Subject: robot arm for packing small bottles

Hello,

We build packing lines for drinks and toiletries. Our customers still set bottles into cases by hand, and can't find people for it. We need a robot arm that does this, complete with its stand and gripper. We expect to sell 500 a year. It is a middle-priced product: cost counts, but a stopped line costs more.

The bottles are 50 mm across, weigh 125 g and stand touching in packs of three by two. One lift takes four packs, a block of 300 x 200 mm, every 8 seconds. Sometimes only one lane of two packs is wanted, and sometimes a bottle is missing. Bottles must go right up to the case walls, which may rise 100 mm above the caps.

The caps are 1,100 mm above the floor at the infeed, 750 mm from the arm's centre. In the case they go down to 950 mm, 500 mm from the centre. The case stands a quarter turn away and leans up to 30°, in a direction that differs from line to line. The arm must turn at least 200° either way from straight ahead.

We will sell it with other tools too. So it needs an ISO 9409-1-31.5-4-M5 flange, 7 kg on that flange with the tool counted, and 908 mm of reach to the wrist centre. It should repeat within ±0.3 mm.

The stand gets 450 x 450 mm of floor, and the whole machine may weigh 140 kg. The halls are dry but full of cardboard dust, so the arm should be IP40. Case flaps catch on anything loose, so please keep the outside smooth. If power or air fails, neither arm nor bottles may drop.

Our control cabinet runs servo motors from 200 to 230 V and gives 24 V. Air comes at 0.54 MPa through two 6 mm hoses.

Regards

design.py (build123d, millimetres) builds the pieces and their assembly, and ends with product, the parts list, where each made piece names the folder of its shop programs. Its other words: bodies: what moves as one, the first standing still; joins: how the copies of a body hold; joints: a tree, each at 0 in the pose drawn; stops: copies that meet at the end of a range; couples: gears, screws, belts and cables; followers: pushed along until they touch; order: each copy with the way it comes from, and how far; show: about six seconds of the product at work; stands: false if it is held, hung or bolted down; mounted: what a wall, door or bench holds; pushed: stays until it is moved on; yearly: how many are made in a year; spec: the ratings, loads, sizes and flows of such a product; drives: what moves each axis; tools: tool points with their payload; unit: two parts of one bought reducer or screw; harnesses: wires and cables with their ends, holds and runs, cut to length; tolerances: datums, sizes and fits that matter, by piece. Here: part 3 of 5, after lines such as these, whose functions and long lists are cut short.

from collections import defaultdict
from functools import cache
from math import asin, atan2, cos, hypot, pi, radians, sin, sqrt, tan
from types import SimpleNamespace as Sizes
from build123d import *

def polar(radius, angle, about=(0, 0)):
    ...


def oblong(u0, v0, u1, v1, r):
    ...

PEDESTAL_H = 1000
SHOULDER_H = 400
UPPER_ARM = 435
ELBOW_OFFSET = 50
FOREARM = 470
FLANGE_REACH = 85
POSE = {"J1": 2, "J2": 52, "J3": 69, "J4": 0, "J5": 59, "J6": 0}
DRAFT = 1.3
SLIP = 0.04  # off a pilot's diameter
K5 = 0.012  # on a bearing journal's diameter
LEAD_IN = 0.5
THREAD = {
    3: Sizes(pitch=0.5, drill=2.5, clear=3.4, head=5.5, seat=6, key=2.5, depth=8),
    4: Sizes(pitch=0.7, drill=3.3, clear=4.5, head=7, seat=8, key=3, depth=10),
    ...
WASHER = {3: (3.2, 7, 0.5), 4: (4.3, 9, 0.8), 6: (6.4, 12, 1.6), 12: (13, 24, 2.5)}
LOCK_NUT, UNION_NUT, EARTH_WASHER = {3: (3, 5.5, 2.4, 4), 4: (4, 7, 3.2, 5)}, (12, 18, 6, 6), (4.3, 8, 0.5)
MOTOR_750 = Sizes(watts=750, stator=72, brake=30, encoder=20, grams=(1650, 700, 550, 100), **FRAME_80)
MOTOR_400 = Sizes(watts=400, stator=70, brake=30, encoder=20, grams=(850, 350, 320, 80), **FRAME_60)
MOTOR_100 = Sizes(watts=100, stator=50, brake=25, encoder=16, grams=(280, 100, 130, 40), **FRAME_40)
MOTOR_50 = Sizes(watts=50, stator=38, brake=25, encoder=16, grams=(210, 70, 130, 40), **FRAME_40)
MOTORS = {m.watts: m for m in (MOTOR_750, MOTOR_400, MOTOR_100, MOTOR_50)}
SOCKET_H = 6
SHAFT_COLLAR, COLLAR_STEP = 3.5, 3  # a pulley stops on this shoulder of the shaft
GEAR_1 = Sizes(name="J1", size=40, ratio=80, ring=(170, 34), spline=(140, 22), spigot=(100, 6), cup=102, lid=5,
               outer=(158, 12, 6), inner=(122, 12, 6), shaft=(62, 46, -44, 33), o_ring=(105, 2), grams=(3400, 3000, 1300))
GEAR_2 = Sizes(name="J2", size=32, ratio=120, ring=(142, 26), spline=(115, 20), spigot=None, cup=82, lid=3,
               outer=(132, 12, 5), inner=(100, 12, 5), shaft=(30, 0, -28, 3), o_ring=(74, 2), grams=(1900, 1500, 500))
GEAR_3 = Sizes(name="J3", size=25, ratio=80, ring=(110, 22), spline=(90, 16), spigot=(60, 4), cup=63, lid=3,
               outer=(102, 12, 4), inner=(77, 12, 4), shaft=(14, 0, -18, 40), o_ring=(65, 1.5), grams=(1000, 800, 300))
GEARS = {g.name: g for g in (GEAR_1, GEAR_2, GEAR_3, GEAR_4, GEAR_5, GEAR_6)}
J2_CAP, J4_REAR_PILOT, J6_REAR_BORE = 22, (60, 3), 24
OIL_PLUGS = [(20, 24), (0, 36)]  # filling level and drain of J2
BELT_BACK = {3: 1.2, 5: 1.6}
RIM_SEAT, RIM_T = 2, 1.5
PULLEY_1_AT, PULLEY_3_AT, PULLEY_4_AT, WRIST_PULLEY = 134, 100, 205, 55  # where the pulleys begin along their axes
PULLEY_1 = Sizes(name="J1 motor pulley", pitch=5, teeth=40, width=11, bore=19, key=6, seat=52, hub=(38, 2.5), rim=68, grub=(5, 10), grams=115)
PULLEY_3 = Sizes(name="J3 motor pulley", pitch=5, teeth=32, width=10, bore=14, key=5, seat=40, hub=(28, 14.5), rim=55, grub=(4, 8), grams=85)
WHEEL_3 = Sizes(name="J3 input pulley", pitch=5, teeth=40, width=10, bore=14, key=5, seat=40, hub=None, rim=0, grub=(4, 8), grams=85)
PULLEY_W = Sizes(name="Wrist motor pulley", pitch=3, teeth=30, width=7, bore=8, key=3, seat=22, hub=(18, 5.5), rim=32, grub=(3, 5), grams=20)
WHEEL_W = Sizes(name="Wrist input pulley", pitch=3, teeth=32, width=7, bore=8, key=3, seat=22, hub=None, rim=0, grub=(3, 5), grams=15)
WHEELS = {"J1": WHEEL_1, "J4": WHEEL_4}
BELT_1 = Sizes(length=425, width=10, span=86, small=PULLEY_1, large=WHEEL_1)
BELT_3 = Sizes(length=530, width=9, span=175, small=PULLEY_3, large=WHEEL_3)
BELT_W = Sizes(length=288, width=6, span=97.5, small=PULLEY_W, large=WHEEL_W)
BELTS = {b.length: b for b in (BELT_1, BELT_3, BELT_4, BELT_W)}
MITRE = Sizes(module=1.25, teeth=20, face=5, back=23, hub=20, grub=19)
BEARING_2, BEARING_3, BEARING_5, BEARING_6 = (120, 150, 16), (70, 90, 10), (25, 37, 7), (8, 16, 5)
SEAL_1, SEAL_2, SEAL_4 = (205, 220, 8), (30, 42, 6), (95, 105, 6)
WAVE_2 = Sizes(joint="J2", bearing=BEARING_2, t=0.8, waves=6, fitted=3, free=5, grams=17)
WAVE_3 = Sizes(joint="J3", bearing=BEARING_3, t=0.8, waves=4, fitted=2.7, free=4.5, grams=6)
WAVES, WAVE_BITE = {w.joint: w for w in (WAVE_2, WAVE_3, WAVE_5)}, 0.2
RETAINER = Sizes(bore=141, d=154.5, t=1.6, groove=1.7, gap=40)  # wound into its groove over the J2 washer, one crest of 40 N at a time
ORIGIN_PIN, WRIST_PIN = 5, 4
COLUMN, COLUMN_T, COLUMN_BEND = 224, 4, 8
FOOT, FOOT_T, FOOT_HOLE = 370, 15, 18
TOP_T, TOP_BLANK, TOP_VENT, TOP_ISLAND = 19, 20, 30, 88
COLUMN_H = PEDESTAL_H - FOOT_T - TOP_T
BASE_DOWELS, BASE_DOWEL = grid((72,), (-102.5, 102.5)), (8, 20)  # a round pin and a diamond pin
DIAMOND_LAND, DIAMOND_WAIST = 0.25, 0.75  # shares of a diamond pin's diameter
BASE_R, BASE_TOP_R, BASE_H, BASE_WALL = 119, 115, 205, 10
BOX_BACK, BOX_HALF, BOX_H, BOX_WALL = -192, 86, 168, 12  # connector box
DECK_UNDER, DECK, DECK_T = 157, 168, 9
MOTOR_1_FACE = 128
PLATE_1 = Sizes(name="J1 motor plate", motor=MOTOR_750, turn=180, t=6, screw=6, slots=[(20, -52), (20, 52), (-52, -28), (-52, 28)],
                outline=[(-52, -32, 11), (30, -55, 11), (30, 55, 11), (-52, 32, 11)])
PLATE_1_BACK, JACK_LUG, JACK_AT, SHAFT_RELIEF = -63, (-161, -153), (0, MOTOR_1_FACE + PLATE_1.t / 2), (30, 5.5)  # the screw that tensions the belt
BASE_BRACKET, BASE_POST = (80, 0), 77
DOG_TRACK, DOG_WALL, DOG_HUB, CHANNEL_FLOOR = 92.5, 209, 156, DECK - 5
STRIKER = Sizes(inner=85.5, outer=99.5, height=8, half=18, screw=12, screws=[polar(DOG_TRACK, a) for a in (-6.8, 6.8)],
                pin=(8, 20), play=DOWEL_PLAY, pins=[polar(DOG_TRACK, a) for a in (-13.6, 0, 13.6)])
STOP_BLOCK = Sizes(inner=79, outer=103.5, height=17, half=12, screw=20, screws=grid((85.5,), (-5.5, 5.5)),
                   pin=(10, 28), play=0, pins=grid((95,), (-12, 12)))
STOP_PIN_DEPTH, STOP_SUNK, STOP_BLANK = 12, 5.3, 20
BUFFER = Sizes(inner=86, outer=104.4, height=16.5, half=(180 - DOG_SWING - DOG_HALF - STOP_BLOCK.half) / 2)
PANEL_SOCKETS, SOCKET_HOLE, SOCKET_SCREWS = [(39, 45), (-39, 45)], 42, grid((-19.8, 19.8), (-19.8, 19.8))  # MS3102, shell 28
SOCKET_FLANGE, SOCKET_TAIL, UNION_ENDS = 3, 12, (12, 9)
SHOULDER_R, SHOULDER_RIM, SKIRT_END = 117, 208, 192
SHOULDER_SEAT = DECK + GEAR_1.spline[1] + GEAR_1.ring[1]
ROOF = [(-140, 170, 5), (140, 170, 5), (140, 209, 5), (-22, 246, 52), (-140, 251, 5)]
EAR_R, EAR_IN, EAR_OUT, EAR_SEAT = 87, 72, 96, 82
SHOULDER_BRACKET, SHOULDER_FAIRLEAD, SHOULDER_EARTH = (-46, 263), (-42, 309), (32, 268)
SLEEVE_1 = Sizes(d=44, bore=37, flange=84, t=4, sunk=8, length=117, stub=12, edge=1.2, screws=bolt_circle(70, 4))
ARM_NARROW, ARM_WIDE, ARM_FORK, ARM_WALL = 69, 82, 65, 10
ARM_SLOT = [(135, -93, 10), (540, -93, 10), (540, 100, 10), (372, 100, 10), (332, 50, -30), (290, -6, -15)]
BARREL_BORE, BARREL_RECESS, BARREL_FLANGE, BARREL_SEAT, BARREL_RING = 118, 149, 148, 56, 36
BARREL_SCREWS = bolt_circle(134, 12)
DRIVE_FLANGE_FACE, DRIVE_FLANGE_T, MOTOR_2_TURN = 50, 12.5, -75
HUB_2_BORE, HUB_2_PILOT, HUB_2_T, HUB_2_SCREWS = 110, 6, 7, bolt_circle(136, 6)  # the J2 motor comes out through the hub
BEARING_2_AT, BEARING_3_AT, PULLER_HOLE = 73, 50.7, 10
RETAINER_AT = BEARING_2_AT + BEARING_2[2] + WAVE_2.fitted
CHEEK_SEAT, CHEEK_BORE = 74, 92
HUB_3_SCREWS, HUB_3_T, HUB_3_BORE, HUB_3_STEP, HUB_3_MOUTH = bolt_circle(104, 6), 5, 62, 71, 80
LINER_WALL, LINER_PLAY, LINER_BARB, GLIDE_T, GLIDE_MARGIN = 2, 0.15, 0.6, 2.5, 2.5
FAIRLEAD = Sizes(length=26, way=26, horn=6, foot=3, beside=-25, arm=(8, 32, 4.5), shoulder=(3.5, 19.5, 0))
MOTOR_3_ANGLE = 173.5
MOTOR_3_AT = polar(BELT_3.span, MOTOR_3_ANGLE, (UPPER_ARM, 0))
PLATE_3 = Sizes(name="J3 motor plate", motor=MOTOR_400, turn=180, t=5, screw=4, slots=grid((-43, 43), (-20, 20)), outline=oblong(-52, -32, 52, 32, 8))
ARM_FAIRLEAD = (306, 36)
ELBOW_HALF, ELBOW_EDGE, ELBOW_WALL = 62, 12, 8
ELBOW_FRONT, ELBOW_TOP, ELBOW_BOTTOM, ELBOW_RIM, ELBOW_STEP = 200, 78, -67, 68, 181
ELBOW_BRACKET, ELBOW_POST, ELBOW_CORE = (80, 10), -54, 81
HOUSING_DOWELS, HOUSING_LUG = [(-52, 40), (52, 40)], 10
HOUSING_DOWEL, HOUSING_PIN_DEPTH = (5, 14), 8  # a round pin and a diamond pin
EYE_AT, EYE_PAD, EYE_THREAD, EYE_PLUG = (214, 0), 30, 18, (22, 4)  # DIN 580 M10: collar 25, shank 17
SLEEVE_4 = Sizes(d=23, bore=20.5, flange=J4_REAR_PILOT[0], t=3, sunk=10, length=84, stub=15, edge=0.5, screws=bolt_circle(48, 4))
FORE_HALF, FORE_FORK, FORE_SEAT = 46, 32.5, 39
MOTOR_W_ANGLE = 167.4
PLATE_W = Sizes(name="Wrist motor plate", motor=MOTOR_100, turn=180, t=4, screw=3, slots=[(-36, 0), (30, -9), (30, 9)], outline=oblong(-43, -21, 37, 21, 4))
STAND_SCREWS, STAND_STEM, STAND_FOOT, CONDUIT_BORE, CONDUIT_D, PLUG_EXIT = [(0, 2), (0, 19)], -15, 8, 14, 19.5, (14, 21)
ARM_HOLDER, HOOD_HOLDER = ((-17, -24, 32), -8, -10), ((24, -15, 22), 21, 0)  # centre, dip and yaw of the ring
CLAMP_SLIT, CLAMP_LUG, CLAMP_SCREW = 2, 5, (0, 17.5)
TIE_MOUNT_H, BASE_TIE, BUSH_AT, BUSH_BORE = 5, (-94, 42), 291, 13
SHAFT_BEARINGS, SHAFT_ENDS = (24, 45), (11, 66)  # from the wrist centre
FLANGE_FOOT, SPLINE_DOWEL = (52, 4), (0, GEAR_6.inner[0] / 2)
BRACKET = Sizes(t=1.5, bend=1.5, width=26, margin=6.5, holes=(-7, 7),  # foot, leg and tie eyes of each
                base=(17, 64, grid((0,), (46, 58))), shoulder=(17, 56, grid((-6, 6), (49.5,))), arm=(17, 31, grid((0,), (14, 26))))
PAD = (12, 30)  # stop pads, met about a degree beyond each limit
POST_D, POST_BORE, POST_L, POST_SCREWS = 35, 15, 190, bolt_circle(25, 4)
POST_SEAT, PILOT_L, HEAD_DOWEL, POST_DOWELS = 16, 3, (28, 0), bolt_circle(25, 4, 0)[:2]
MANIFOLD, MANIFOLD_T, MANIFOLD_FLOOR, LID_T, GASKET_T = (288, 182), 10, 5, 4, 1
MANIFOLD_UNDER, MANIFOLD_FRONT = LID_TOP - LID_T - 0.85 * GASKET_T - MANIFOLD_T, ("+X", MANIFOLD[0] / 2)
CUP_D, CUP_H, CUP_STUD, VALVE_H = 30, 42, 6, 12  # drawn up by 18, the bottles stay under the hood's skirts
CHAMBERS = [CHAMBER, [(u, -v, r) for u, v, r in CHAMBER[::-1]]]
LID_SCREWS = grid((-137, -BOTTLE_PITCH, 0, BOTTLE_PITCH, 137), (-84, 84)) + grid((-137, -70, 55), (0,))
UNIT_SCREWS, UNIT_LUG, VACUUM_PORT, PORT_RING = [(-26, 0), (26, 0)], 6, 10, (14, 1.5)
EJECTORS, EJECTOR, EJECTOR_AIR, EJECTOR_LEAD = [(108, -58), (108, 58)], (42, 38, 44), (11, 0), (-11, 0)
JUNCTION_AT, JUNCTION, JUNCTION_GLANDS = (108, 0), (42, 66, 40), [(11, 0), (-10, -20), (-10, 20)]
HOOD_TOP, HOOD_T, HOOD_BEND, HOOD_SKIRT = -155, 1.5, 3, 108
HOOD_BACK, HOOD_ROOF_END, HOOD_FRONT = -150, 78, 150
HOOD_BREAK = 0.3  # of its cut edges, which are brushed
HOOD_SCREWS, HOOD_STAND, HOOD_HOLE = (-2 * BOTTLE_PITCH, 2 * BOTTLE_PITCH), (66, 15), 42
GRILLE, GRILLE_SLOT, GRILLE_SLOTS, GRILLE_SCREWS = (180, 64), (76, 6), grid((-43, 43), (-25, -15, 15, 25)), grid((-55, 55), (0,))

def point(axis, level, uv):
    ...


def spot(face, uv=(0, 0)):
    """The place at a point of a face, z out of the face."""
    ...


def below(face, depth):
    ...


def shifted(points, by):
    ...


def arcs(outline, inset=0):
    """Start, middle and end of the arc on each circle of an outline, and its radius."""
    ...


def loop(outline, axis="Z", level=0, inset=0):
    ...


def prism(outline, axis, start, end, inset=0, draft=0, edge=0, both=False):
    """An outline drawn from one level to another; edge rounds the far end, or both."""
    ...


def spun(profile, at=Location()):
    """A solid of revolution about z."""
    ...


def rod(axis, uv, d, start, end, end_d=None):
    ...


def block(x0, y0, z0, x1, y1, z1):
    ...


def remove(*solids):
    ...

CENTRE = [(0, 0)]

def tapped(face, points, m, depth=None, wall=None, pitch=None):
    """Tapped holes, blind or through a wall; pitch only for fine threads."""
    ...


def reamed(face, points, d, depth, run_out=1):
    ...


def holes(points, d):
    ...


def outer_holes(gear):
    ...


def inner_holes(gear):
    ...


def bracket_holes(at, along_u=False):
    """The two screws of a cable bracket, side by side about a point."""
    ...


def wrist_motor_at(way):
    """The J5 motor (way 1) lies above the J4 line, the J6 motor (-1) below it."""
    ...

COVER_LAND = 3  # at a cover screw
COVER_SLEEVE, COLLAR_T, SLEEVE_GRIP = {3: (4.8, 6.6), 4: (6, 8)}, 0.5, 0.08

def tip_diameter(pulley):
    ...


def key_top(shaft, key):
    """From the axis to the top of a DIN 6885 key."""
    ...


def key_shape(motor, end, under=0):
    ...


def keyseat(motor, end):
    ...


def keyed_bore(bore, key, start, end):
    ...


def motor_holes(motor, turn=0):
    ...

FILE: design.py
@cache
def make_manifold_gasket():
    with BuildPart() as gasket:
        with BuildSketch():
            Rectangle(*MANIFOLD)
            add([Face(loop(chamber)) for chamber in CHAMBERS], mode=Mode.SUBTRACT)
            holes(LID_SCREWS, THREAD[4].clear)
            holes(POST_SCREWS, THREAD[5].seat)
        extrude(amount=GASKET_T)
    return gasket.part


@cache
def make_manifold_lid():
    with BuildPart() as lid:
        with BuildSketch():
            RectangleRounded(MANIFOLD[0] - 1, MANIFOLD[1] - 1, 2)
            holes(LID_SCREWS, 5)
            holes(POST_SCREWS, THREAD[5].clear)
            holes(EJECTORS, VACUUM_PORT)
        extrude(amount=LID_T)
        tapped(("+Z", LID_T), [p for at in EJECTORS + [JUNCTION_AT] for p in shifted(UNIT_SCREWS, at)], 4, wall=LID_T)
        reamed(("+Z", LID_T), POST_DOWELS, 4, LID_T + 1)
    return lid.part


def skirt_outline():
    """A side of the hood, (x, z) from the top of its roof."""
    top = -HOOD_BEND - HOOD_T
    return [(HOOD_BACK, top), (HOOD_BACK, -HOOD_SKIRT), (HOOD_FRONT, -HOOD_SKIRT), (HOOD_FRONT, top - 14),
            (HOOD_FRONT - 10, top - 4), (HOOD_ROOF_END, top - 4), (HOOD_ROOF_END, top)]


def hood_screws():
    return [(x, MANIFOLD_UNDER + MANIFOLD_T / 2 - HOOD_TOP) for x in HOOD_SCREWS]


@cache
def make_gripper_hood():
    half, skirt = MANIFOLD[1] / 2 + HOOD_T, skirt_outline()
    with BuildPart() as hood:
        with BuildSketch(Plane.YZ):
            with Locations((0, -HOOD_SKIRT)):
                RectangleRounded(2 * half, 2 * HOOD_SKIRT, HOOD_BEND + HOOD_T)
                RectangleRounded(2 * (half - HOOD_T), 2 * (HOOD_SKIRT - HOOD_T), HOOD_BEND, mode=Mode.SUBTRACT)
        extrude(amount=2 * HOOD_FRONT, both=True)
        with BuildSketch(Plane.XZ):
            Polygon((HOOD_BACK, 1), *skirt[1:-1], (HOOD_ROOF_END, 1), align=None)
            holes(hood_screws(), 5)
        extrude(amount=2 * half, both=True, mode=Mode.INTERSECT)
        remove(rod("Z", (0, 0), HOOD_HOLE, 1, -5), *[rod("Z", p, THREAD[4].clear, 1, -5) for p in shifted(STAND_SCREWS, HOOD_STAND)])
        cut_faces = hood.faces().filter_by(lambda face: face.area < face.outer_wire().length * HOOD_T / 2)
        chamfer([e for face in hood.faces() - cut_faces for e in face.edges() if e in cut_faces.edges()], HOOD_BREAK)
    return hood.part


@cache
def make_gripper_grille():
    """Guards the hood's open front; the ejectors blow out over it and through its slots."""
    with BuildPart() as grille:
        with BuildSketch():
            RectangleRounded(*GRILLE, 4)
            holes(GRILLE_SCREWS, THREAD[4].clear)
            with Locations(*GRILLE_SLOTS):
                SlotOverall(*GRILLE_SLOT, mode=Mode.SUBTRACT)
        extrude(amount=HOOD_T)
    return grille.part


# ================================================================ bought: motors
def motor_sockets(motor):
    """The mouths of the power and the encoder socket, (x, z)."""
    return ((motor.drum / 2 + SOCKET_H, -motor.stator - (7 if motor.side > 40 else motor.brake - 6)),
            (motor.drum * 0.4 + SOCKET_H, -motor.stator - motor.brake - motor.encoder / 2))


@cache
def make_key(watts):
    with BuildPart() as key:
        add(key_shape(MOTORS[watts], 0))
    return key.part


@cache
def make_stator(watts):
    m = MOTORS[watts]
    with BuildPart() as stator:
        with BuildSketch():
            RectangleRounded(m.side, m.side, m.side / 12)
            holes(motor_holes(m), THREAD[m.screw].clear)
        extrude(amount=-m.lip)
        with BuildSketch(Plane.XY.offset(-m.lip)):
            Rectangle(m.side, m.side)
            with PolarLocations(m.pcd / 2 + 10, 4, 45):
                SlotCenterToCenter(20, THREAD[m.screw].head + 2.4, mode=Mode.SUBTRACT)
        extrude(amount=m.lip - m.stator)
        add(rod("Z", (0, 0), m.pilot - SLIP, 0, 2.5))
        remove(rod("Z", (0, 0), m.side / 2 + 1, -m.lip - 6, 6 - m.stator), rod("Z", (0, 0), m.shaft + COLLAR_STEP + 0.06, 3, -m.stator))
    return stator.part


@cache
def make_rotor(watts):
    m = MOTORS[watts]
    disc, end = -m.stator - m.brake / 2, -m.stator - m.brake - m.encoder / 2
    with BuildPart() as rotor:
        add([rod("Z", (0, 0), m.shaft - 0.01, end, m.stub), rod("Z", (0, 0), m.shaft + COLLAR_STEP, 1 - m.stator, SHAFT_COLLAR)])
        add(rod("Z", (0, 0), m.side / 2, -m.lip - 6.1, 6.1 - m.stator))
        add([rod("Z", (0, 0), m.drum * 0.7, disc - 1.5, disc + 1.5), rod("Z", (0, 0), m.drum * 0.55, end, end + 1)])
        keyseat(m, m.stub)
        if m is MOTOR_750:
            remove(rod("Z", (0, 0), 5, m.stub, m.stub - 14))
    return rotor.part


@cache
def make_brake(watts):
    m = MOTORS[watts]
    (x, z), wide, disc = motor_sockets(m)[0], 8 if m.side > 40 else 6, -m.stator - m.brake / 2
    with BuildPart() as brake:
        add([rod("Z", (0, 0), m.drum, -m.stator, -m.stator - m.brake), block(0, -wide, z - wide + 1.5, x, wide, z + wide - 1.5)])
        remove(rod("Z", (0, 0), m.drum * 0.7 + 2, disc - 1.8, disc + 1.8), rod("Z", (0, 0), m.shaft + 2, 0, 2 * disc))
    return brake.part


@cache
def make_encoder(watts):
    m = MOTORS[watts]
    (x, z), start = motor_sockets(m)[1], -m.stator - m.brake
    with BuildPart() as encoder:
        add([rod("Z", (0, 0), m.drum * 0.8, start, start - m.encoder), block(0, -6, z - 3.5, x, 6, z + 3.5)])
        remove(rod("Z", (0, 0), m.drum * 0.8 - 4, start, z - 2))
    return encoder.part


# ================================================================ bought: strain wave units
# z = 0 is the outer race's face; the circular spline stands out below it.
def race(gear, play):
    """The V of the crossed roller bearing, upward."""
    r, length = gear.spline[0] / 2 + play, gear.ring[1]
    return [(r, 0.15 * length), (r - min(0.15 * length, 0.3 * (gear.spline[0] - gear.cup)), 0.35 * length), (r, 0.55 * length)]


def teeth_zone(gear):
    start = gear.lid + 1 - gear.spline[1]
    return start, start + gear.size * 0.35


def o_ring_depth(ring):
    return 0.8 * ring[1]


def o_ring_groove(ring, face):
    """Squeezes the cord by a fifth, and is filled to less than four fifths."""
    inner, outer, floor = ring[0] / 2 - 0.2, ring[0] / 2 + ring[1] + 0.3, face + o_ring_depth(ring)
    return [(inner, face), (inner, floor), (outer, floor), (outer, face)]

@cache
def make_flexspline(joint):
    """The flexible hat with the bearing's outer race and the rear cover."""
    g = GEARS[joint]
    r, length, cup, mouth = g.ring[0] / 2 - SLIP / 2, g.ring[1], g.cup / 2, teeth_zone(g)[0]
    bore = {"J2": J2_CAP, "J6": J6_REAR_BORE}.get(joint, g.shaft[0] + 0.06) / 2
    pilot = [(J4_REAR_PILOT[0] / 2 - SLIP / 2, length), (J4_REAR_PILOT[0] / 2 - SLIP / 2, length + J4_REAR_PILOT[1])] if joint == "J4" else []
    groove = race(g, 0.02)
    with BuildPart() as hat:
        add(spun([(groove[0][0], 0), (r - 0.3, 0), (r, 0.3), (r, length - 0.3), (r - 0.3, length), *pilot, (bore, pilot[1][1] if pilot else length),
                  (bore, 0.8 * length), (cup - 0.8, 0.8 * length), (cup - 0.8, mouth), (cup, mouth), (cup, 0.72 * length),
                  (groove[0][0], 0.72 * length), *groove[::-1]]))
        remove(*[rod("Z", p, THREAD[g.outer[2]].clear, 0, length) for p in outer_holes(g)])
        if joint == "J2":
            remove(*[rod("Z", p, 5, 0.8 * length, length) for p in OIL_PLUGS])
    return hat.part


def spline_depth(gear):
    return min(2 * gear.inner[2] + 2, gear.spline[1] - 1.5)


@cache
def make_circular_spline(joint):
    """The rigid ring with the bearing's inner race and the front cover."""
    g = GEARS[joint]
    ridge, face, top, cup = race(g, -SLIP / 2), -g.spline[1], 0.68 * g.ring[1], g.cup / 2 + 0.1
    bore = {"J2": g.shaft[0] + 4, "J6": 0}.get(joint, g.shaft[0] + 0.06) / 2
    pilot_r, pilot = (g.spigot[0] / 2 - SLIP / 2, g.spigot[1]) if g.spigot else (bore, 0)
    nose = [(bore, face - pilot), (pilot_r - 0.4, face - pilot), (pilot_r, face - pilot + 0.4)] if pilot else []
    groove = o_ring_groove(g.o_ring, face)
    with BuildPart() as spline:
        add(spun([*nose, (pilot_r, face), *groove, (ridge[0][0], face), *ridge, (ridge[0][0], top), (cup, top), (cup, face + g.lid), (bore, face + g.lid)]))
        remove(*[rod("Z", p, g.inner[2], face, face + spline_depth(g)) for p in inner_holes(g)])
        if joint == "J6":
            remove(rod("Z", (0, -SPLINE_DOWEL[1]), 3, face, face + 5))
    return spline.part


@cache
def make_wave_generator(joint):
    """The input shaft with its cam and thin ball bearing."""
    g = GEARS[joint]
    d, bore, start, end = g.shaft
    r, lead = d / 2 - 0.01, 1 if joint == "J2" else 0.2
    with BuildPart() as generator:
        add([spun([(0, start), (r - lead, start), (r, start + 2.5 * lead), (r, end), (0, end)]), rod("Z", (0, 0), g.cup - 1.7, *teeth_zone(g))])
        if joint in WHEELS:
            wheel = WHEELS[joint]
            remove(rod("Z", (0, 0), bore, start, end), *[rod("Z", p, wheel.screw, start, start + 10) for p in wheel.screws])
        elif joint == "J2":
            keyed_bore(MOTOR_750.shaft, MOTOR_750.key, start, DRIVE_FLANGE_FACE + MOTOR_750.stub - EAR_SEAT)
            remove(rod("Z", (0, 0), THREAD[5].clear, start, end))
        elif joint == "J6":
            keyed_bore(BEARING_6[0], MOTOR_50.key, start, end)
        else:
            motor, collar = {"J3": (MOTOR_400, PULLEY_3_AT - CHEEK_SEAT), "J5": (MOTOR_100, WRIST_PULLEY - FORE_SEAT)}[joint]
            add(rod("Z", (0, 0), d + COLLAR_STEP, g.ring[1] + 0.5, collar))
            keyseat(motor, end)
    return generator.part


@cache
def make_mitre_gear():
    """Straight teeth on a 45 degree cone whose apex is the origin."""
    m, count = MITRE.module, MITRE.teeth
    r = m * count / 2
    near = 1 - MITRE.face / (r * sqrt(2))
    flank = [(-1.4 * m, 0.9 * m), (-0.5 * m, 0.86 * m), (0, 0.74 * m), (0.5 * m, 0.56 * m), (m, 0.32 * m)]  # height, half thickness

    def on_cone(height, share=1):
        return (r + height / sqrt(2)) * share, (r - height / sqrt(2)) * share

    corners = [(h, -w) for h, w in flank] + flank[::-1]
    tooth = Solid.make_loft([Wire.make_polygon([(on_cone(h, s)[0], w * s, on_cone(h, s)[1]) for h, w in corners]) for s in (near, 1)], True)
    toe, heel, bore = on_cone(-1.25 * m, near - 0.02), on_cone(-1.25 * m, 1.02), BEARING_6[0] / 2
    with BuildPart() as gear:
        add(spun([(bore, toe[1]), toe, heel, (MITRE.hub / 2, heel[1] + 2.5), (MITRE.hub / 2, MITRE.back), (bore, MITRE.back)], Rot(0, 0, 180 / count)))
        add([tooth.rotate(Axis.Z, 360 * k / count) for k in range(count)])
        keyed_bore(2 * bore, MOTOR_50.key, 0, MITRE.back)
        remove(rod("X", (0, MITRE.grub), 3, 0, MITRE.hub))
    return gear.part


@cache
def make_belt(length):
    """From the motor's pulley at the origin to the driven one along x; its teeth lie in the grooves"""
    belt = BELTS[length]
    path = [(0, 0, tip_diameter(belt.small) / 2), (belt.span, 0, tip_diameter(belt.large) / 2)]
    with BuildPart() as band:
        with BuildSketch():
            add(Face(loop(path, inset=-BELT_BACK[belt.small.pitch])))
            add(Face(loop(path)), mode=Mode.SUBTRACT)
        extrude(amount=belt.width / 2, both=True)
    return band.part


# ================================================================ bought: standard parts
@cache
def make_ring(bore, d, width):
    with BuildPart() as ring:
        with BuildSketch():
            Circle(d / 2)
            if bore:
                holes(CENTRE, bore)
        extrude(amount=width)
    return ring.part


def ball_track(bearing):
    return bearing[0] + 0.32 * (bearing[1] - bearing[0])


def ball_row(bearing, play=0):
    """The room that the balls sweep."""
    return Solid.make_torus(ball_track(bearing) / 2, 0.15 * (bearing[1] - bearing[0]) + play, Plane.XY.offset(bearing[2] / 2))


@cache
def make_inner_ring(bearing):
    with BuildPart() as ring:
        add([rod("Z", (0, 0), ball_track(bearing), 0, bearing[2]), ball_row(bearing)])
        remove(rod("Z", (0, 0), bearing[0], 0, bearing[2]))
    return ring.part


@cache
def make_outer_ring(bearing):
    with BuildPart() as ring:
        add(rod("Z", (0, 0), bearing[1], 0, bearing[2]))
        remove(rod("Z", (0, 0), ball_track(bearing) + 2 * SLIP, 0, bearing[2]), ball_row(bearing, SLIP))
    return ring.part


@cache
def make_wave_washer(joint):
    """Its crests are drawn a little into the ring that they press on."""
    w = WAVES[joint]
    bore, d, _ = w.bearing
    inner, outer, swing = (d - 0.4 * (d - bore)) / 2, d / 2 - 0.25, (w.fitted + WAVE_BITE - w.t) / 2

    def section(share):
        z, angle = swing * (1 - cos(2 * pi * share)), 360 / w.waves * share
        return Wire.make_polygon([(*polar(r, angle), z + up) for r, up in ((inner, 0), (outer, 0), (outer, w.t), (inner, w.t))])

    with BuildPart() as washer:
        wave = Solid.make_loft([section(k / 16) for k in range(17)])
        add([wave.rotate(Axis.Z, 360 * k / w.waves) for k in range(w.waves)])
    return washer.part


@cache
def make_j2_retaining_ring():
    with BuildPart() as ring:
        with BuildSketch():
            Circle(RETAINER.d / 2)
            holes(CENTRE, RETAINER.bore)
            Rectangle(RETAINER.d, RETAINER.gap, align=(Align.MIN, Align.CENTER), mode=Mode.SUBTRACT)
        extrude(amount=RETAINER.t)
    return ring.part


@cache
def make_lip_seal(seal):
    lip, r, width = seal[0] / 2, seal[1] / 2, seal[2]
    with BuildPart() as ring:
        add(spun([(lip + 0.8, width), (lip, 1.5), (lip, 0.8), (lip + 1.8, 0.8), (lip + 2, width - 1.5), (r - 1.5, width - 1.5), (r - 1.5, 0), (r, 0), (r, width)]))
    return ring.part


@cache
def make_o_ring(bore, cord):
    with BuildPart() as ring:
        Torus((bore + cord) / 2, cord / 2)
    return ring.part


def hex_socket(across, top, depth):
    corners = [(*polar(across / sqrt(3), 60 * k), top) for k in range(6)]
    remove(Solid.extrude(Face(Wire.make_polygon(corners)), (0, 0, -depth)))


@cache
def make_cap_screw(m, length):
    r, edge = THREAD[m].head / 2, min(m / 10, 0.6)
    with BuildPart() as screw:
        add(spun([(0, -length), (m / 2 - edge, -length), (m / 2, edge - length), (m / 2, 0), (r, 0), (r, m - edge), (r - edge, m), (0, m)]))
        hex_socket(THREAD[m].key, m, 0.55 * m)
    return screw.part


@cache
def make_button_screw(m, length):
    with BuildPart() as screw:
        add(spun([(0, -length), (m / 2, -length), (m / 2, 0), (0.95 * m, 0), (0.95 * m, 0.1 * m), (0.75 * m, 0.4 * m), (0.42 * m, 0.55 * m), (0, 0.55 * m)]))
        hex_socket(m / 2 + 0.5, 0.55 * m, 0.35 * m)
    return screw.part


@cache
def make_set_screw(m, length):
    with BuildPart() as screw:
        add(spun([(0, -length), (0.35 * m, -length), (m / 2, 0.15 * m - length), (m / 2, 0), (0, 0)]))
        hex_socket(m / 2, 0, m / 2)
    return screw.part


@cache
def make_dowel(d, length):
    with BuildPart() as pin:
        Cylinder(d / 2, length, align=(Align.CENTER, Align.CENTER, Align.MIN))
        chamfer(pin.edges().filter_by(GeomType.CIRCLE), 0.5)
    return pin.part


@cache
def make_diamond_pin(d, length):
    """Its upper half bears on two lands along x only, so the pitch to the round pin may differ between the two pieces"""
    land, waist = d * DIAMOND_LAND, d * DIAMOND_WAIST
    flank = [(-d / 2, land / 2), (0, waist / 2), (d / 2, land / 2), (d / 2, d), (-d / 2, d)]
    with BuildPart() as pin:
        add([make_dowel(d, length), make_dowel(d + K5, length / 2)])
        with BuildSketch(Plane.XY.offset(length / 2)):
            Polygon(*flank, align=None)
            mirror(about=Plane.XZ)
        extrude(amount=length, mode=Mode.SUBTRACT)
    return pin.part


@cache
def make_cover_sleeve(m):
    """A headed compression limiter: the screw clamps it on the casting, and its collar only keeps the cover."""
    d, collar = COVER_SLEEVE[m]
    with BuildPart() as sleeve:
        add([rod("Z", (0, 0), d, 0, COVER_LAND), rod("Z", (0, 0), collar, COVER_LAND, COVER_LAND + COLLAR_T)])
        remove(rod("Z", (0, 0), THREAD[m].clear, 0, COVER_LAND + COLLAR_T))
    return sleeve.part


@cache
def make_panel_socket():
    """MS3102 box receptacle, shell 28, 37 contacts"""
    with BuildPart() as socket:
        with BuildSketch():
            RectangleRounded(50.8, 50.8, 5)
            holes(SOCKET_SCREWS, 3.7)
        extrude(amount=SOCKET_FLANGE)
        add([rod("Z", (0, 0), 44.4, 0, 24), rod("Z", (0, 0), SOCKET_HOLE - 0.6, 0, -SOCKET_TAIL)])
        remove(rod("Z", (0, 0), 40, 24, 10).cut(block(-1.5, 18, 0, 1.5, 22, 24)))
    return socket.part


@cache
def make_air_union():
    """Bulkhead push-in union for 6 mm hose."""
    with BuildPart() as union:
        with BuildSketch():
            RegularPolygon(7, 6, major_radius=False)
        extrude(amount=5)
        add([rod("Z", (0, 0), 12, -UNION_ENDS[0], UNION_ENDS[1] - 4), rod("Z", (0, 0), 9, 0, UNION_ENDS[1]), rod("Z", (0, 0), 13, UNION_ENDS[1] - 2, UNION_ENDS[1])])
        remove(rod("Z", (0, 0), 4.5, -UNION_ENDS[0], UNION_ENDS[1]))
    return union.part


@cache
def make_hand_socket():
    with BuildPart() as socket:
        with BuildSketch():
            RegularPolygon(9.5, 6, major_radius=False)
        extrude(amount=4)
        add(rod("Z", (0, 0), 16, -UNION_ENDS[0], 11))
    return socket.part


@cache
def make_hand_plug():
    """An angled plug; its cable leaves along x."""
    with BuildPart() as plug:
        add(spun([(8, 0), (10.5, 0), (10.5, 11), (9.5, 11), (9.5, 31, 5), (0, 31), (0, 7), (8, 7)]))
        add(rod("X", (0, PLUG_EXIT[1]), 14, 0, PLUG_EXIT[0], 10))
    return plug.part


def clamp_ring(centre, dip, yaw):
    """Where a holder's ring lies, x along the conduit."""
    return Pos(*centre) * Rot(0, 0, yaw) * Rot(0, dip, 0)


def conduit_holder(centre, dip, yaw):
    """A slit ring on a stem; its screw draws it shut on the conduit."""
    ring = clamp_ring(centre, dip, yaw)
    root, neck = Vector(0, STAND_STEM, 0), (ring * Pos(0, 0, -CONDUIT_D / 2)).position
    with BuildPart() as holder:
        with BuildSketch():
            RectangleRounded(20, 48, 5)
            holes(STAND_SCREWS, THREAD[4].clear)
        extrude(amount=STAND_FOOT)
        add(Solid.make_cylinder(7.5, (neck - root).length, Plane(root, z_dir=neck - root)))
        split(bisect_by=Plane.XY)
        add(rod("X", (0, 0), CONDUIT_D + 8, -10, 10).moved(ring))
        add(prism([(0, CONDUIT_D / 2, 8), (*CLAMP_SCREW, 4.5)], "Y", -CLAMP_LUG, CLAMP_LUG).moved(ring))
        slit, screw = block(-12, -CLAMP_SLIT / 2, 0, 12, CLAMP_SLIT / 2, 25), rod("Y", CLAMP_SCREW, THREAD[3].clear, -CLAMP_LUG, CLAMP_LUG)
        remove(*[tool.moved(ring) for tool in (rod("X", (0, 0), CONDUIT_D, -16, 16), slit, screw)])
    return holder.part


@cache
def make_arm_conduit_holder():
    return conduit_holder(*ARM_HOLDER)


@cache
def make_gripper_conduit_holder():
    return conduit_holder(*HOOD_HOLDER)


@cache
def make_tie_mount():
    """The tie passes under its bridge along y"""
    with BuildPart() as mount:
        with BuildSketch():
            RectangleRounded(25, 25, 3)
        extrude(amount=1.5)
        add(block(-5, -3, 0, 5, 3, TIE_MOUNT_H))
        remove(block(-3, -3, 1.5, 3, 3, TIE_MOUNT_H - 1.2))
    return mount.part


@cache
def make_stop_pad(thickness):
    with BuildPart() as pad:
        with BuildSketch():
            RectangleRounded(*PAD, 3)
        extrude(amount=thickness)
    return pad.part


@cache
def make_j4_cable_bush():
    """Slit, to go round the harness"""
    with BuildPart() as bush:
        with BuildSketch():
            Circle(SLEEVE_4.bore / 2 + 0.25)
            holes(CENTRE, BUSH_BORE)
            Rectangle(SLEEVE_4.bore, 0.3, align=(Align.MIN, Align.CENTER), mode=Mode.SUBTRACT)
        extrude(amount=4, both=True)
    return bush.part


def gripper_unit(size):
    """A block with a screw lug at each end."""
    length, width, height = size
    with BuildPart() as unit:
        with BuildSketch():
            RectangleRounded(length + 20, width, 4)
            holes(UNIT_SCREWS, THREAD[4].clear)
        extrude(amount=UNIT_LUG)
        add(prism(oblong(-length / 2, -width / 2, length / 2, width / 2, 4), "Z", UNIT_LUG, height, edge=2))
    return unit.part


@cache
def make_ejector():
    """Air comes in at the top and leaves by the silencer in front; it sucks through its foot."""
    length, width, height = EJECTOR
    with BuildPart() as ejector:
        add(gripper_unit(EJECTOR))
        add([rod("Z", EJECTOR_AIR, 12, height - 1, height + 6), rod("Z", EJECTOR_LEAD, 10, height - 1, height + 3), rod("X", (0, 30), 20, 0, length / 2 + 0.8)])
        remove(*[block(-length, y - 0.8, z, length, y + 0.8, z + 2) for y in (-width / 2, width / 2) for z in (16, 24, 32)])
        remove(rod("Z", EJECTOR_AIR, 4, height + 6, 30), rod("X", (0, 30), 6, EJECTOR_AIR[0] - 3, length), rod("Z", (0, 0), VACUUM_PORT, 0, 30))
        remove(spun(o_ring_groove(PORT_RING, 0)))
    return ejector.part


@cache
def make_junction_box():
    length, width, height = JUNCTION
    with BuildPart() as box:
        add(gripper_unit(JUNCTION))
        add([rod("Z", p, 11, height - 1, height + 5) for p in JUNCTION_GLANDS])
    return box.part


@cache
def make_flow_valve():
    """Its float shuts on a 0.4 orifice when the cup stands open: 1.5 l/min of the ejector's 50. Drawn open"""
    with BuildPart() as valve:
        with BuildSketch():
            RegularPolygon(7, 6, major_radius=False)
        extrude(amount=-VALVE_H)
        add(rod("Z", (0, 0), 10, 0, CUP_STUD))
        remove(rod("Z", (0, 0), 10, -VALVE_H, CUP_STUD + 1 - VALVE_H), rod("Z", (0, 0), 4, -VALVE_H, CUP_STUD))
    return valve.part


@cache
def make_suction_cup():
    """Two and a half bellows on a hollow stud."""
    folds = [(8, -10), (CUP_D / 2, -15), (9, -20), (CUP_D / 2, -25), (9, -30), (CUP_D / 2, -CUP_H)]
    with BuildPart() as cup:
        add(spun([(2, CUP_STUD), (5, CUP_STUD), (5, 0), (8, 0), *folds, *[(r - 2, z) for r, z in folds[::-1]], (2, -10)]))
    return cup.part


@cache
def make_post_grommet():
    r, hole, rim = POST_D / 2, HOOD_HOLE / 2, HOOD_HOLE / 2 + 6
    with BuildPart() as grommet:
        add(spun([(r, -4), (hole + 1.5, -4), (hole + 1.5, -HOOD_T), (hole, -HOOD_T), (hole, 0), (rim, 0), (rim, 4, 3), (r, 4)]))
    return grommet.part


@cache
def make_eye_plug():
    d, height = EYE_PLUG
    with BuildPart() as plug:
        add(spun([(0, -10), (5, -10), (5, 0), (d / 2, 0), (d / 2, height, 1.5), (0, height)]))
        hex_socket(8, height, height - 1)
    return plug.part


@cache
def make_origin_plug():
    """Shuts the J4 origin hole"""
    r = (ORIGIN_PIN + 0.4) / 2
    with BuildPart() as plug:
        add(spun([(0, -4), (r - LEAD_IN, -4), (r, -3), (r, 0), (4.5, 0), (4.5, 2, 0.8), (0, 2)]))
    return plug.part


@cache
def make_pull_plug():
    """Shuts an origin hole under a cover"""
    r = (ORIGIN_PIN + 0.4) / 2
    with BuildPart() as plug:
        add(spun([(0, -8), (r - LEAD_IN, -8), (r, -7), (r, -1), (1.5, 0), (1.5, 8, 1), (0, 8)]))
    return plug.part


@cache
def make_nut(m, across, hexagon, height):
    with BuildPart() as nut:
        with BuildSketch():
            RegularPolygon(across / 2, 6, major_radius=False)
        extrude(amount=hexagon)
        add(rod("Z", (0, 0), across - 0.6, 0, height))
        remove(rod("Z", (0, 0), m, 0, height))
    return nut.part


BASE = Pos(0, 0, PEDESTAL_H) * Rot(0, 0, -90)
TURRET = BASE * Rot(0, 0, POSE["J1"])
UPPER = TURRET * Pos(0, 0, SHOULDER_H) * Rot(0, POSE["J2"] - 90, 0)
ELBOW_AXIS = UPPER * Pos(UPPER_ARM, 0, 0)
BLOCK = ELBOW_AXIS * Rot(0, POSE["J3"], 0) * Pos(0, 0, ELBOW_OFFSET)
LOWER = BLOCK * Rot(POSE["J4"], 0, 0)
WRIST_AXIS = LOWER * Pos(FOREARM, 0, 0)
WRIST = WRIST_AXIS * Rot(0, POSE["J5"], 0)
HAND = WRIST * Rot(POSE["J6"], 0, 0)
TOOL = HAND * Pos(FLANGE_REACH, 0, 0) * Rot(0, -90, 0)
FLIP = Rot(180, 0, 0)

# ================================================================ copies, joins and order of assembly
# Cap screws are class 12.9. Those without a lock nut or lock washer are set with medium threadlocker; the screws of the ABS covers go in dry.
PLACES, BODIES, JOINS, STANDARD = defaultdict(list), defaultdict(list, base=[]), [], {}
MOTOR_AT, DRIVE, MESH = {}, {}, defaultdict(dict)


def at(frame, *xyz):
    return [round(v, 4) for v in (frame * Pos(*xyz or (0, 0, 0))).position]


def along(frame, *xyz):
    return [round(v, 6) for v in ((frame * Pos(*xyz or (0, 0, 1))).position - frame.position).normalized()]


def last(piece, back=0):
    return f"{piece}-{len(PLACES[piece]) - back}"


def put(piece, body, places, travel=60, way=None, join=None):
    """A step that adds copies of a piece; they come along their own z unless a way is given."""
    places, names = places if isinstance(places, list) else [places], []
    for place in places:
        PLACES[piece].append(place)
        names.append(last(piece))
    BODIES[body] += names
    JOINS.extend([name, *join] for name in names if join)
    return {"put": names, "from": way or along(places[0]), "travel": travel}


def together(*steps):
    """The parts of one bought unit."""
    return {**steps[0], "put": [name for step in steps for name in step["put"]]}


def led(step, frame, *moves):
    """The same step, by several straight moves from its place outward."""
    return {"put": step["put"], "path": [[v * Vector(move).length for v in along(frame, *move)] for move in moves]}


def group(name, steps, way, travel):
    return [{"group": name, "steps": steps}, {"put": ["@" + name], "from": way, "travel": travel}]


def screws(m, length, body, frame, face, points, travel=60, button=False, washers=False):
    name, places, steps = f"{'Button' if button else 'Cap'} screw M{m}x{length}", [frame * spot(face, p) for p in points], []
    STANDARD[name] = {"bought": f"{'ISO7380' if button else 'ISO4762'} M{m}x{length}"}
    if washers:
        STANDARD[f"Washer M{m}"] = {"bought": f"ISO7089 M{m}"}
        steps.append(put(f"Washer M{m}", body, places, travel))
        places = [place * Pos(0, 0, WASHER[m][2]) for place in places]
    return steps + [put(name, body, places, travel)]


def screws_from_the_side(m, length, body, frame, face, points, rise, **words):
    """Screws under an overhang: each side's are brought in across y."""
    return [led(step, frame, (0, 0, rise), (0, 250 * side, 0))
            for side in (-1, 1) for step in screws(m, length, body, frame, face, [p for p in points if p[1] * side > 0], **words)]


def set_screw(m, length, body, frame, tip, z):
    STANDARD[f"Set screw M{m}x{length}"] = {"bought": f"ISO4026 M{m}x{length}"}
    return put(f"Set screw M{m}x{length}", body, frame * spot(("+X", tip + length), (0, z)))


def lock_nuts(m, body, places, travel=60):
    STANDARD[f"Lock nut M{m}"] = {"bought": f"ISO10511 M{m}"}
    return put(f"Lock nut M{m}", body, places, travel)


def earth_screws(body, places):
    return [put("Earth lock washer", body, places), put("Earth screw", body, [place * Pos(0, 0, EARTH_WASHER[2]) for place in places])]


def dowels(d, length, body, places, host, travel=60):
    STANDARD[f"Dowel {d}x{length}"] = {"bought": f"ISO2338 {d}x{length}"}
    return put(f"Dowel {d}x{length}", body, places, travel, join=(host, "press"))


def bearing(name, place, inner_body, outer_body, way=None, travel=60):
    return together(put(f"Bearing {name} outer ring", outer_body, place, travel, way), put(f"Bearing {name} inner ring", inner_body, place))


def motor(joint, m, body, place, travel=60, way=None):
    MOTOR_AT[joint] = m, place
    step = together(put(f"Stator {m.watts} W", body, place, travel, way), put(f"Rotor {m.watts} W", joint + " rotor", place),
                    put(f"Brake {m.watts} W", body, place), put(f"Encoder {m.watts} W", body, place))
    DRIVE[joint] = step["put"]
    return step


def key(m, body, seat_end, shaft):
    return put(f"Key {m.key}x{m.key_length}", body, seat_end, 30, along(seat_end, 1, 0, 0), (shaft, "press"))


def pulley(p, body, place):
    """A pulley on its shaft, with its set screw."""
    return [put(p.name, body, place), set_screw(*p.grub, body, place, key_top(p.bore, p.key), p.width / 2 + RIM_SEAT)]


def bolted_pulley(gear, seat, screw):
    """The pulley on the end of a reducer's hollow shaft."""
    wheel, body = WHEELS[gear.name], f"{gear.name} input"
    place = seat * Pos(0, 0, gear.shaft[2] + wheel.recess - wheel.width)
    return [put(body + " pulley", body, place, 200, along(place, 0, 0, -1)), *screws(wheel.screw, screw, body, place, ("-Z", 0), wheel.screws, 200)]


def belt_motor(joint, m, plate, p, body, place, pulley_z):
    """A motor on its slotted plate with its pulley, as built on the bench."""
    clocked, rotor = place * Rot(0, 0, plate.turn), joint + " rotor"
    steps = [motor(joint, m, body, clocked), key(m, rotor, clocked * Pos(0, 0, m.stub), DRIVE[joint][1])]
    washer = (m.lip + plate.t) % 2  # makes up a stock length of screw
    steps += [put(plate.name, body, place), *screws(m.screw, m.lip + plate.t + washer, body, clocked, ("-Z", -m.lip), motor_holes(m), 140, washers=washer)]
    steps += pulley(p, rotor, clocked * Pos(0, 0, pulley_z))
    MESH[joint]["small"] = last(p.name)
    return steps


def belt(joint, b, body, place, pulley_z, wheel):
    step = put(f"Belt {b.length}", body, place * Pos(0, 0, pulley_z + RIM_SEAT + b.small.width / 2))
    MESH[joint].update(belt=step["put"][0], large=wheel)
    return {"put": step["put"], "in_place": "wound"}


def o_ring(size, body, mouth, turn=Pos()):
    """An O-ring in the groove above a face."""
    STANDARD["O-ring {}x{}".format(*size)] = {"bought": "ORING {}x{}".format(*size), "material": "rubber NBR"}
    return put("O-ring {}x{}".format(*size), body, mouth * Pos(0, 0, o_ring_depth(size) / 2) * turn)


def reducer(gear, ring, spline, generator, way, travel=150):
    """A strain wave unit with its O-ring; ring, spline and generator are each (body, place)."""
    unit = together(put(f"{gear.name} flexspline", *ring), put(f"{gear.name} circular spline", *spline), put(f"{gear.name} wave generator", *generator))
    return group(f"{gear.name} reducer", [unit, o_ring(gear.o_ring, spline[0], spline[1] * Pos(0, 0, -gear.spline[1]), FLIP)], way, travel)


def bracket(piece, size, body, place, travel=60, inward=False):
    """A cable bracket screwed on at a place; its leg stands away from the face, or reaches in past it."""
    seat = place * (Pos(0, 0, BRACKET.t) * Rot(0, 180, 0) if inward else Pos()) * Pos(BRACKET.margin - size[0], 0, 0)
    return [put(piece, body, seat, travel, along(place)), *screws(4, 8, body, place, ("+Z", BRACKET.t), bracket_holes((0, 0)), travel)]


def screwed_fairlead(piece, body, place):
    return [put(piece, body, place), *screws(4, 12, body, place, ("+Z", FAIRLEAD.foot), bracket_holes((0, 0), True), washers=True)]


def stop_pad(thickness, body, host, frame, outline, side, distance, hollow=True):
    """A pad on a straight side of a link's outline; where the parting runs along that side, one on each flank."""
    name, bends = f"Stop pad {thickness}", arcs(outline)
    start, to = point("Y", 0, bends[side - 1][2]), point("Y", 0, bends[side][0])
    run = (to - start).normalized()
    place = frame * Plane(start + run * distance, run, run.cross(Vector(0, 1 if hollow else -1, 0))).location
    STANDARD[name] = {"bought": "bonded urethane buffer {} x {} x {}".format(*PAD, thickness), "material": "TPU", "finish": "#e4e2da plastic"}
    return put(name, body, place if hollow else [place * Rot(-way * DRAFT, 0, 0) * Pos(0, way * 17, 0) for way in (-1, 1)], 150, join=(host, "glue"))


def j1_stop(piece, sizes, body, host, place):
    """The striker or the stop block on its dowels and screws."""
    return [dowels(*sizes.pin, body, [place * Pos(*p, -STOP_PIN_DEPTH) for p in sizes.pins], host),
            put(piece, body, place), *screws(5, sizes.screw, body, place, ("+Z", sizes.height - STOP_SUNK), sizes.screws)]


def cover(piece, sizes, body, place, lining=None):
    """A cover with its sleeves. Its screws lock by a dry polyamide patch (DIN 267-28), as liquid threadlocker cracks ABS: M3 0.6 N m, M4 1.4 N m."""
    m, seats = sizes.screw, [place * Pos(*p) for p, _ in sizes.screws]
    bench = [put(piece, body, place), put(f"Cover sleeve M{m}", body, seats, join=(last(piece), "press"))]
    if lining:
        bench.append(put(lining, body, place * Pos(0, 0, sizes.rows[-1][0] - sizes.wall - GLIDE_T), way=along(place, 0, 0, -1), join=(last(piece), "glue")))
    return [*group(last(piece), bench, along(place), 60), put(f"Cover screw M{m}", body, [seat * Pos(0, 0, COVER_LAND + COLLAR_T) for seat in seats])]


def build_pedestal():
    """TIG welded: two seams down the column, and 3 mm fillets to both plates. The top is faced, tapped and reamed after welding."""
    halves = [Rot(0, 0, a) * Pos(-COLUMN / 2, 0, FOOT_T + COLUMN_H / 2) * spot(("+X", 0)) for a in (0, 180)]
    round_pin, diamond_pin = [BASE * Pos(*p, -BASE_DOWEL[1] / 2) for p in BASE_DOWELS]
    JOINS.append(["Column half-1", "Column half-2", "weld"])
    JOINS.extend([f"Column half-{k}", "Top plate-1", "weld"] for k in (1, 2))
    return [put("Foot plate", "base", Pos()), *[put("Column half", "base", half, 200, along(half, 0, 0, -1), ("Foot plate-1", "weld")) for half in halves],
            put("Top plate", "base", BASE * Pos(0, 0, -TOP_T)),
            dowels(*BASE_DOWEL, "base", round_pin, "Top plate-1"), put("Diamond pin", "base", diamond_pin, join=("Top plate-1", "press"))]


def build_j1():
    seat, up, down = Pos(0, 0, SHOULDER_SEAT - GEAR_1.ring[1]), [0, 0, 1], [0, 0, -1]
    sleeve, drive = ("-Z", SHOULDER_SEAT + SLEEVE_1.sunk), BASE * Pos(-BELT_1.span, 0, MOTOR_1_FACE)
    shoulder = [
        put("Shoulder", "shoulder", TURRET),
        *[stop_pad(4, "shoulder", "Shoulder-1", TURRET, ROOF, side, 52, False) for side in (3, 4)],
        put("J1 seal track", "shoulder", TURRET * Pos(0, 0, SKIRT_END), way=down, join=("Shoulder-1", "glue")),
        put("J1 cable sleeve", "shoulder", TURRET * spot(sleeve)),
        *screws(3, 10, "shoulder", TURRET, below(sleeve, -SLEEVE_1.t), SLEEVE_1.screws, 120),
        *reducer(GEAR_1, ("shoulder", TURRET * seat), ("base", BASE * seat), ("J1 input", BASE * seat), down),
        *screws(6, 45, "shoulder", TURRET * seat, ("-Z", 0), outer_holes(GEAR_1), 120),
        *j1_stop("J1 striker", STRIKER, "shoulder", "Shoulder-1", TURRET * spot(("-Z", SKIRT_END)))]
    return [
        put("Base", "base", BASE),
        led(put("Tie mount", "base", BASE * spot(("-Y", BOX_HALF - BOX_WALL), BASE_TIE), join=("Base-1", "glue")), BASE, (30, -50, 0), (0, 0, -120)),
        *j1_stop("J1 stop block", STOP_BLOCK, "base", "Base-1", BASE * Pos(0, 0, CHANNEL_FLOOR)),
        put("J1 buffer", "base", [BASE * Pos(0, 0, CHANNEL_FLOOR) * Rot(0, 0, way * (STOP_BLOCK.half + BUFFER.half)) for way in (1, -1)], join=("J1 stop block-1", "glue")),
        put("J1 dog ring", "dog", BASE * Pos(0, 0, DECK)),
        put("J1 lip seal", "base", BASE * Pos(0, 0, BASE_H - SEAL_1[2] - 1), join=("Base-1", "press")),
        *group("shoulder", shoulder, up, 120),
        *screws(6, 20, "base", BASE, ("-Z", DECK_UNDER), inner_holes(GEAR_1), 200),
        *bolted_pulley(GEAR_1, BASE * seat, 20),
        # The belt goes in with the motor, and slides up onto the input pulley, which has no rims.
        *group("J1 drive", [*belt_motor("J1", MOTOR_750, PLATE_1, PULLEY_1, "base", drive, PULLEY_1_AT - MOTOR_1_FACE),
                            belt("J1", BELT_1, "base", drive, PULLEY_1_AT - MOTOR_1_FACE, "J1 input pulley-1")], down, 200),
        *screws(6, 16, "base", drive, ("-Z", 0), PLATE_1.slots, 200, washers=True),
        # On the installed robot, this screw and the plate's four are reached through the rear panel's opening.
        *screws(3, 20, "base", BASE, ("-X", JACK_LUG[0]), [JACK_AT], washers=True),
        *bracket("Base cable bracket", BRACKET.base, "base", BASE * spot(("-Z", BASE_POST), BASE_BRACKET), 150)]


def build_j2():
    ear, seat, face = TURRET * Pos(0, 0, SHOULDER_H), spot(("+Y", EAR_SEAT)), ("-Y", DRIVE_FLANGE_FACE)
    right, left = UPPER * spot(("+Y", 0)), UPPER * spot(("-Y", 0))
    drive, rim = right * Pos(0, 0, DRIVE_FLANGE_FACE) * Rot(0, 0, MOTOR_2_TURN), BARREL_SEAT + DRIVE_FLANGE_T
    servo = [motor("J2", MOTOR_750, "upper arm", drive), key(MOTOR_750, "J2 rotor", drive * Pos(0, 0, MOTOR_750.stub), DRIVE["J2"][1])]
    arm = [put("Upper arm", "upper arm", UPPER),
           stop_pad(4, "upper arm", "Upper arm-1", UPPER, ARM_SLOT, 0, 20), stop_pad(12, "upper arm", "Upper arm-1", UPPER, ARM_SLOT, 4, 40),
           put("J2 drive flange", "upper arm", right),
           # The seal runs on the wave generator's plain hub; the motor's key never passes it.
           put("J2 shaft seal", "upper arm", UPPER * spot(("-Y", EAR_SEAT - GEAR_2.spline[1] - 1)), 60, along(right), ("J2 drive flange-1", "press")),
           *screws(6, 16, "upper arm", right, ("+Z", rim - 6.3), BARREL_SCREWS)]
    JOINS.append(["Bearing 6824 inner ring-1", "J2 hub-1", "press"])
    return [
        *group("upper arm", arm, [0, 0, 1], 250),
        *reducer(GEAR_2, ("shoulder", ear * seat), ("upper arm", UPPER * seat), ("J2 rotor", UPPER * seat * Rot(0, 0, MOTOR_2_TURN)), along(right)),
        *screws(5, 35, "shoulder", ear * seat, ("+Z", GEAR_2.ring[1]), outer_holes(GEAR_2)),
        *screws(5, 16, "upper arm", UPPER, below(face, 5.3), inner_holes(GEAR_2), 200),
        *group("J2 motor", servo, along(left), 220),
        *screws(6, 16, "upper arm", drive, ("-Z", -MOTOR_750.lip), motor_holes(MOTOR_750), 200),
        *screws(5, 16, "J2 rotor", UPPER * seat, ("+Z", GEAR_2.shaft[3]), CENTRE),
        put("J2 sealing cap", "shoulder", ear * seat * Pos(0, 0, GEAR_2.ring[1] - 4), join=("J2 flexspline-1", "press")),
        put("Oil plug", "shoulder", [ear * seat * Pos(*p, GEAR_2.ring[1]) for p in OIL_PLUGS]),
        put("J2 hub", "upper arm", left, 90),
        *screws(5, 16, "upper arm", left, ("+Z", BARREL_SEAT + HUB_2_T), HUB_2_SCREWS, 90),
        bearing("6824", left * Pos(0, 0, BEARING_2_AT), "upper arm", "shoulder"),
        put("J2 wave washer", "shoulder", left * Pos(0, 0, RETAINER_AT) * FLIP, way=along(left)),
        put("J2 retaining ring", "shoulder", left * Pos(0, 0, RETAINER_AT) * Rot(0, 0, 180 / WAVE_2.waves), join=("Shoulder-1", "snap")),
        put("J2 hub liner", "upper arm", left, 90, join=("J2 hub-1", "snap")),
        *screwed_fairlead("Shoulder fairlead", "shoulder", TURRET * spot(("-Y", -EAR_OUT), SHOULDER_FAIRLEAD) * Rot(0, 0, 90)),
        *bracket("Shoulder cable bracket", BRACKET.shoulder, "shoulder", TURRET * spot(("-Y", -EAR_OUT), SHOULDER_BRACKET), 90, True),
        *earth_screws("shoulder", [TURRET * spot(("-Y", -EAR_OUT), SHOULDER_EARTH) * Rot(0, 0, 180)])]

def build_j3():
    block_axis, seat = BLOCK * Pos(0, 0, -ELBOW_OFFSET), spot(("+Y", CHEEK_SEAT))
    right, left = ELBOW_AXIS * spot(("+Y", 0)), ELBOW_AXIS * spot(("-Y", 0))
    drive = UPPER * spot(("+Y", ARM_WIDE), MOTOR_3_AT)
    round_pin, diamond_pin = [BLOCK * spot(("+X", ELBOW_FRONT - HOUSING_PIN_DEPTH), p) for p in HOUSING_DOWELS]
    elbow = [put("Elbow block", "elbow", BLOCK),
             dowels(*HOUSING_DOWEL, "elbow", round_pin, "Elbow block-1"),
             put("J4 diamond pin", "elbow", diamond_pin * Rot(0, 0, 90), join=("Elbow block-1", "press")),
             *bracket("Arm cable bracket", BRACKET.arm, "elbow", BLOCK * spot(("+Z", ELBOW_POST), ELBOW_BRACKET) * Rot(0, 0, 90), 150),
             put("J3 wave washer", "elbow", left * Pos(0, 0, BEARING_3_AT - WAVE_3.fitted))]
    JOINS.append(["Bearing 6814 inner ring-1", "J3 hub-1", "press"])
    return [
        *group("elbow block", elbow, along(UPPER, 1, 0, 0), 250),
        *reducer(GEAR_3, ("upper arm", ELBOW_AXIS * seat), ("elbow", block_axis * seat), ("J3 input", ELBOW_AXIS * seat), along(right)),
        *screws(4, 30, "upper arm", ELBOW_AXIS * seat, ("+Z", GEAR_3.ring[1]), outer_holes(GEAR_3)),
        *screws(4, 16, "elbow", block_axis * seat, ("-Z", -GEAR_3.spline[1] - ELBOW_WALL), inner_holes(GEAR_3), 180),
        *group("J3 hub", [put("J3 hub", "upper arm", left), bearing("6814", left * Pos(0, 0, BEARING_3_AT), "upper arm", "elbow", along(right))], along(left), 80),
        *screws(4, 12, "upper arm", left, ("+Z", ARM_WIDE + HUB_3_T), HUB_3_SCREWS),
        put("J3 hub liner", "upper arm", left, join=("J3 hub-1", "snap")),
        key(MOTOR_400, "J3 input", ELBOW_AXIS * seat * Pos(0, 0, GEAR_3.shaft[3]), "J3 wave generator-1"),
        *pulley(WHEEL_3, "J3 input", right * Pos(0, 0, PULLEY_3_AT)),
        *group("J3 drive", belt_motor("J3", MOTOR_400, PLATE_3, PULLEY_3, "upper arm", drive, PULLEY_3_AT - ARM_WIDE), along(right), 180),
        belt("J3", BELT_3, "upper arm", drive * Rot(0, 0, 180 - MOTOR_3_ANGLE), PULLEY_3_AT - ARM_WIDE, "J3 input pulley-1"),
        *screws(4, 12, "upper arm", drive, ("+Z", PLATE_3.t), PLATE_3.slots, washers=True),
        *screwed_fairlead("Arm fairlead", "upper arm", UPPER * spot(("-Y", -ARM_WIDE), ARM_FAIRLEAD))]


def gear_cartridge(housing, body, axis, turn):
    """A gear shaft in its two bearings, with its keys, mitre gear and spacer."""
    shaft, inward, steps = axis * Rot(0, 0, turn), along(axis, 0, 0, -1), [put(housing, "wrist", axis)]
    for z, way in zip(SHAFT_BEARINGS, (inward, None)):
        steps.append(bearing("688", axis * Pos(0, 0, z), body, "wrist", way))
    steps += [put("Gear shaft", body, shaft, 80, inward), key(MOTOR_50, body, shaft * Pos(0, 0, MITRE.back), last("Gear shaft")),
              put("Mitre gear", body, shaft, 40, inward), set_screw(3, 5, body, shaft, key_top(BEARING_6[0], MOTOR_50.key), MITRE.grub),
              put("Shaft spacer", body, axis * Pos(0, 0, SHAFT_BEARINGS[1] + BEARING_6[2])),
              key(MOTOR_50, body, shaft * Pos(0, 0, SHAFT_ENDS[1]), last("Gear shaft"))]
    for back in (0, 1):
        JOINS.append([last("Bearing 688 outer ring", back), housing + "-1", "glue"])
        JOINS.append([last("Bearing 688 inner ring", back), last("Gear shaft"), "glue"])
    return steps


def wrist_drive(joint, m, way):
    """The belt stage along one cheek of the forearm."""
    drive, pulley_z = LOWER * spot(("+Y" if way > 0 else "-Y", way * FORE_HALF), wrist_motor_at(way)), WRIST_PULLEY - FORE_HALF
    wheel = last(WHEEL_W.name)
    return [*group(joint + " drive", belt_motor(joint, m, PLATE_W, PULLEY_W, "forearm", drive, pulley_z), along(drive), 130),
            belt(joint, BELT_W, "forearm", drive * Rot(0, 0, 180 - MOTOR_W_ANGLE), pulley_z, wheel),
            *screws(3, 10, "forearm", drive, ("+Z", PLATE_W.t), PLATE_W.slots, washers=True)]
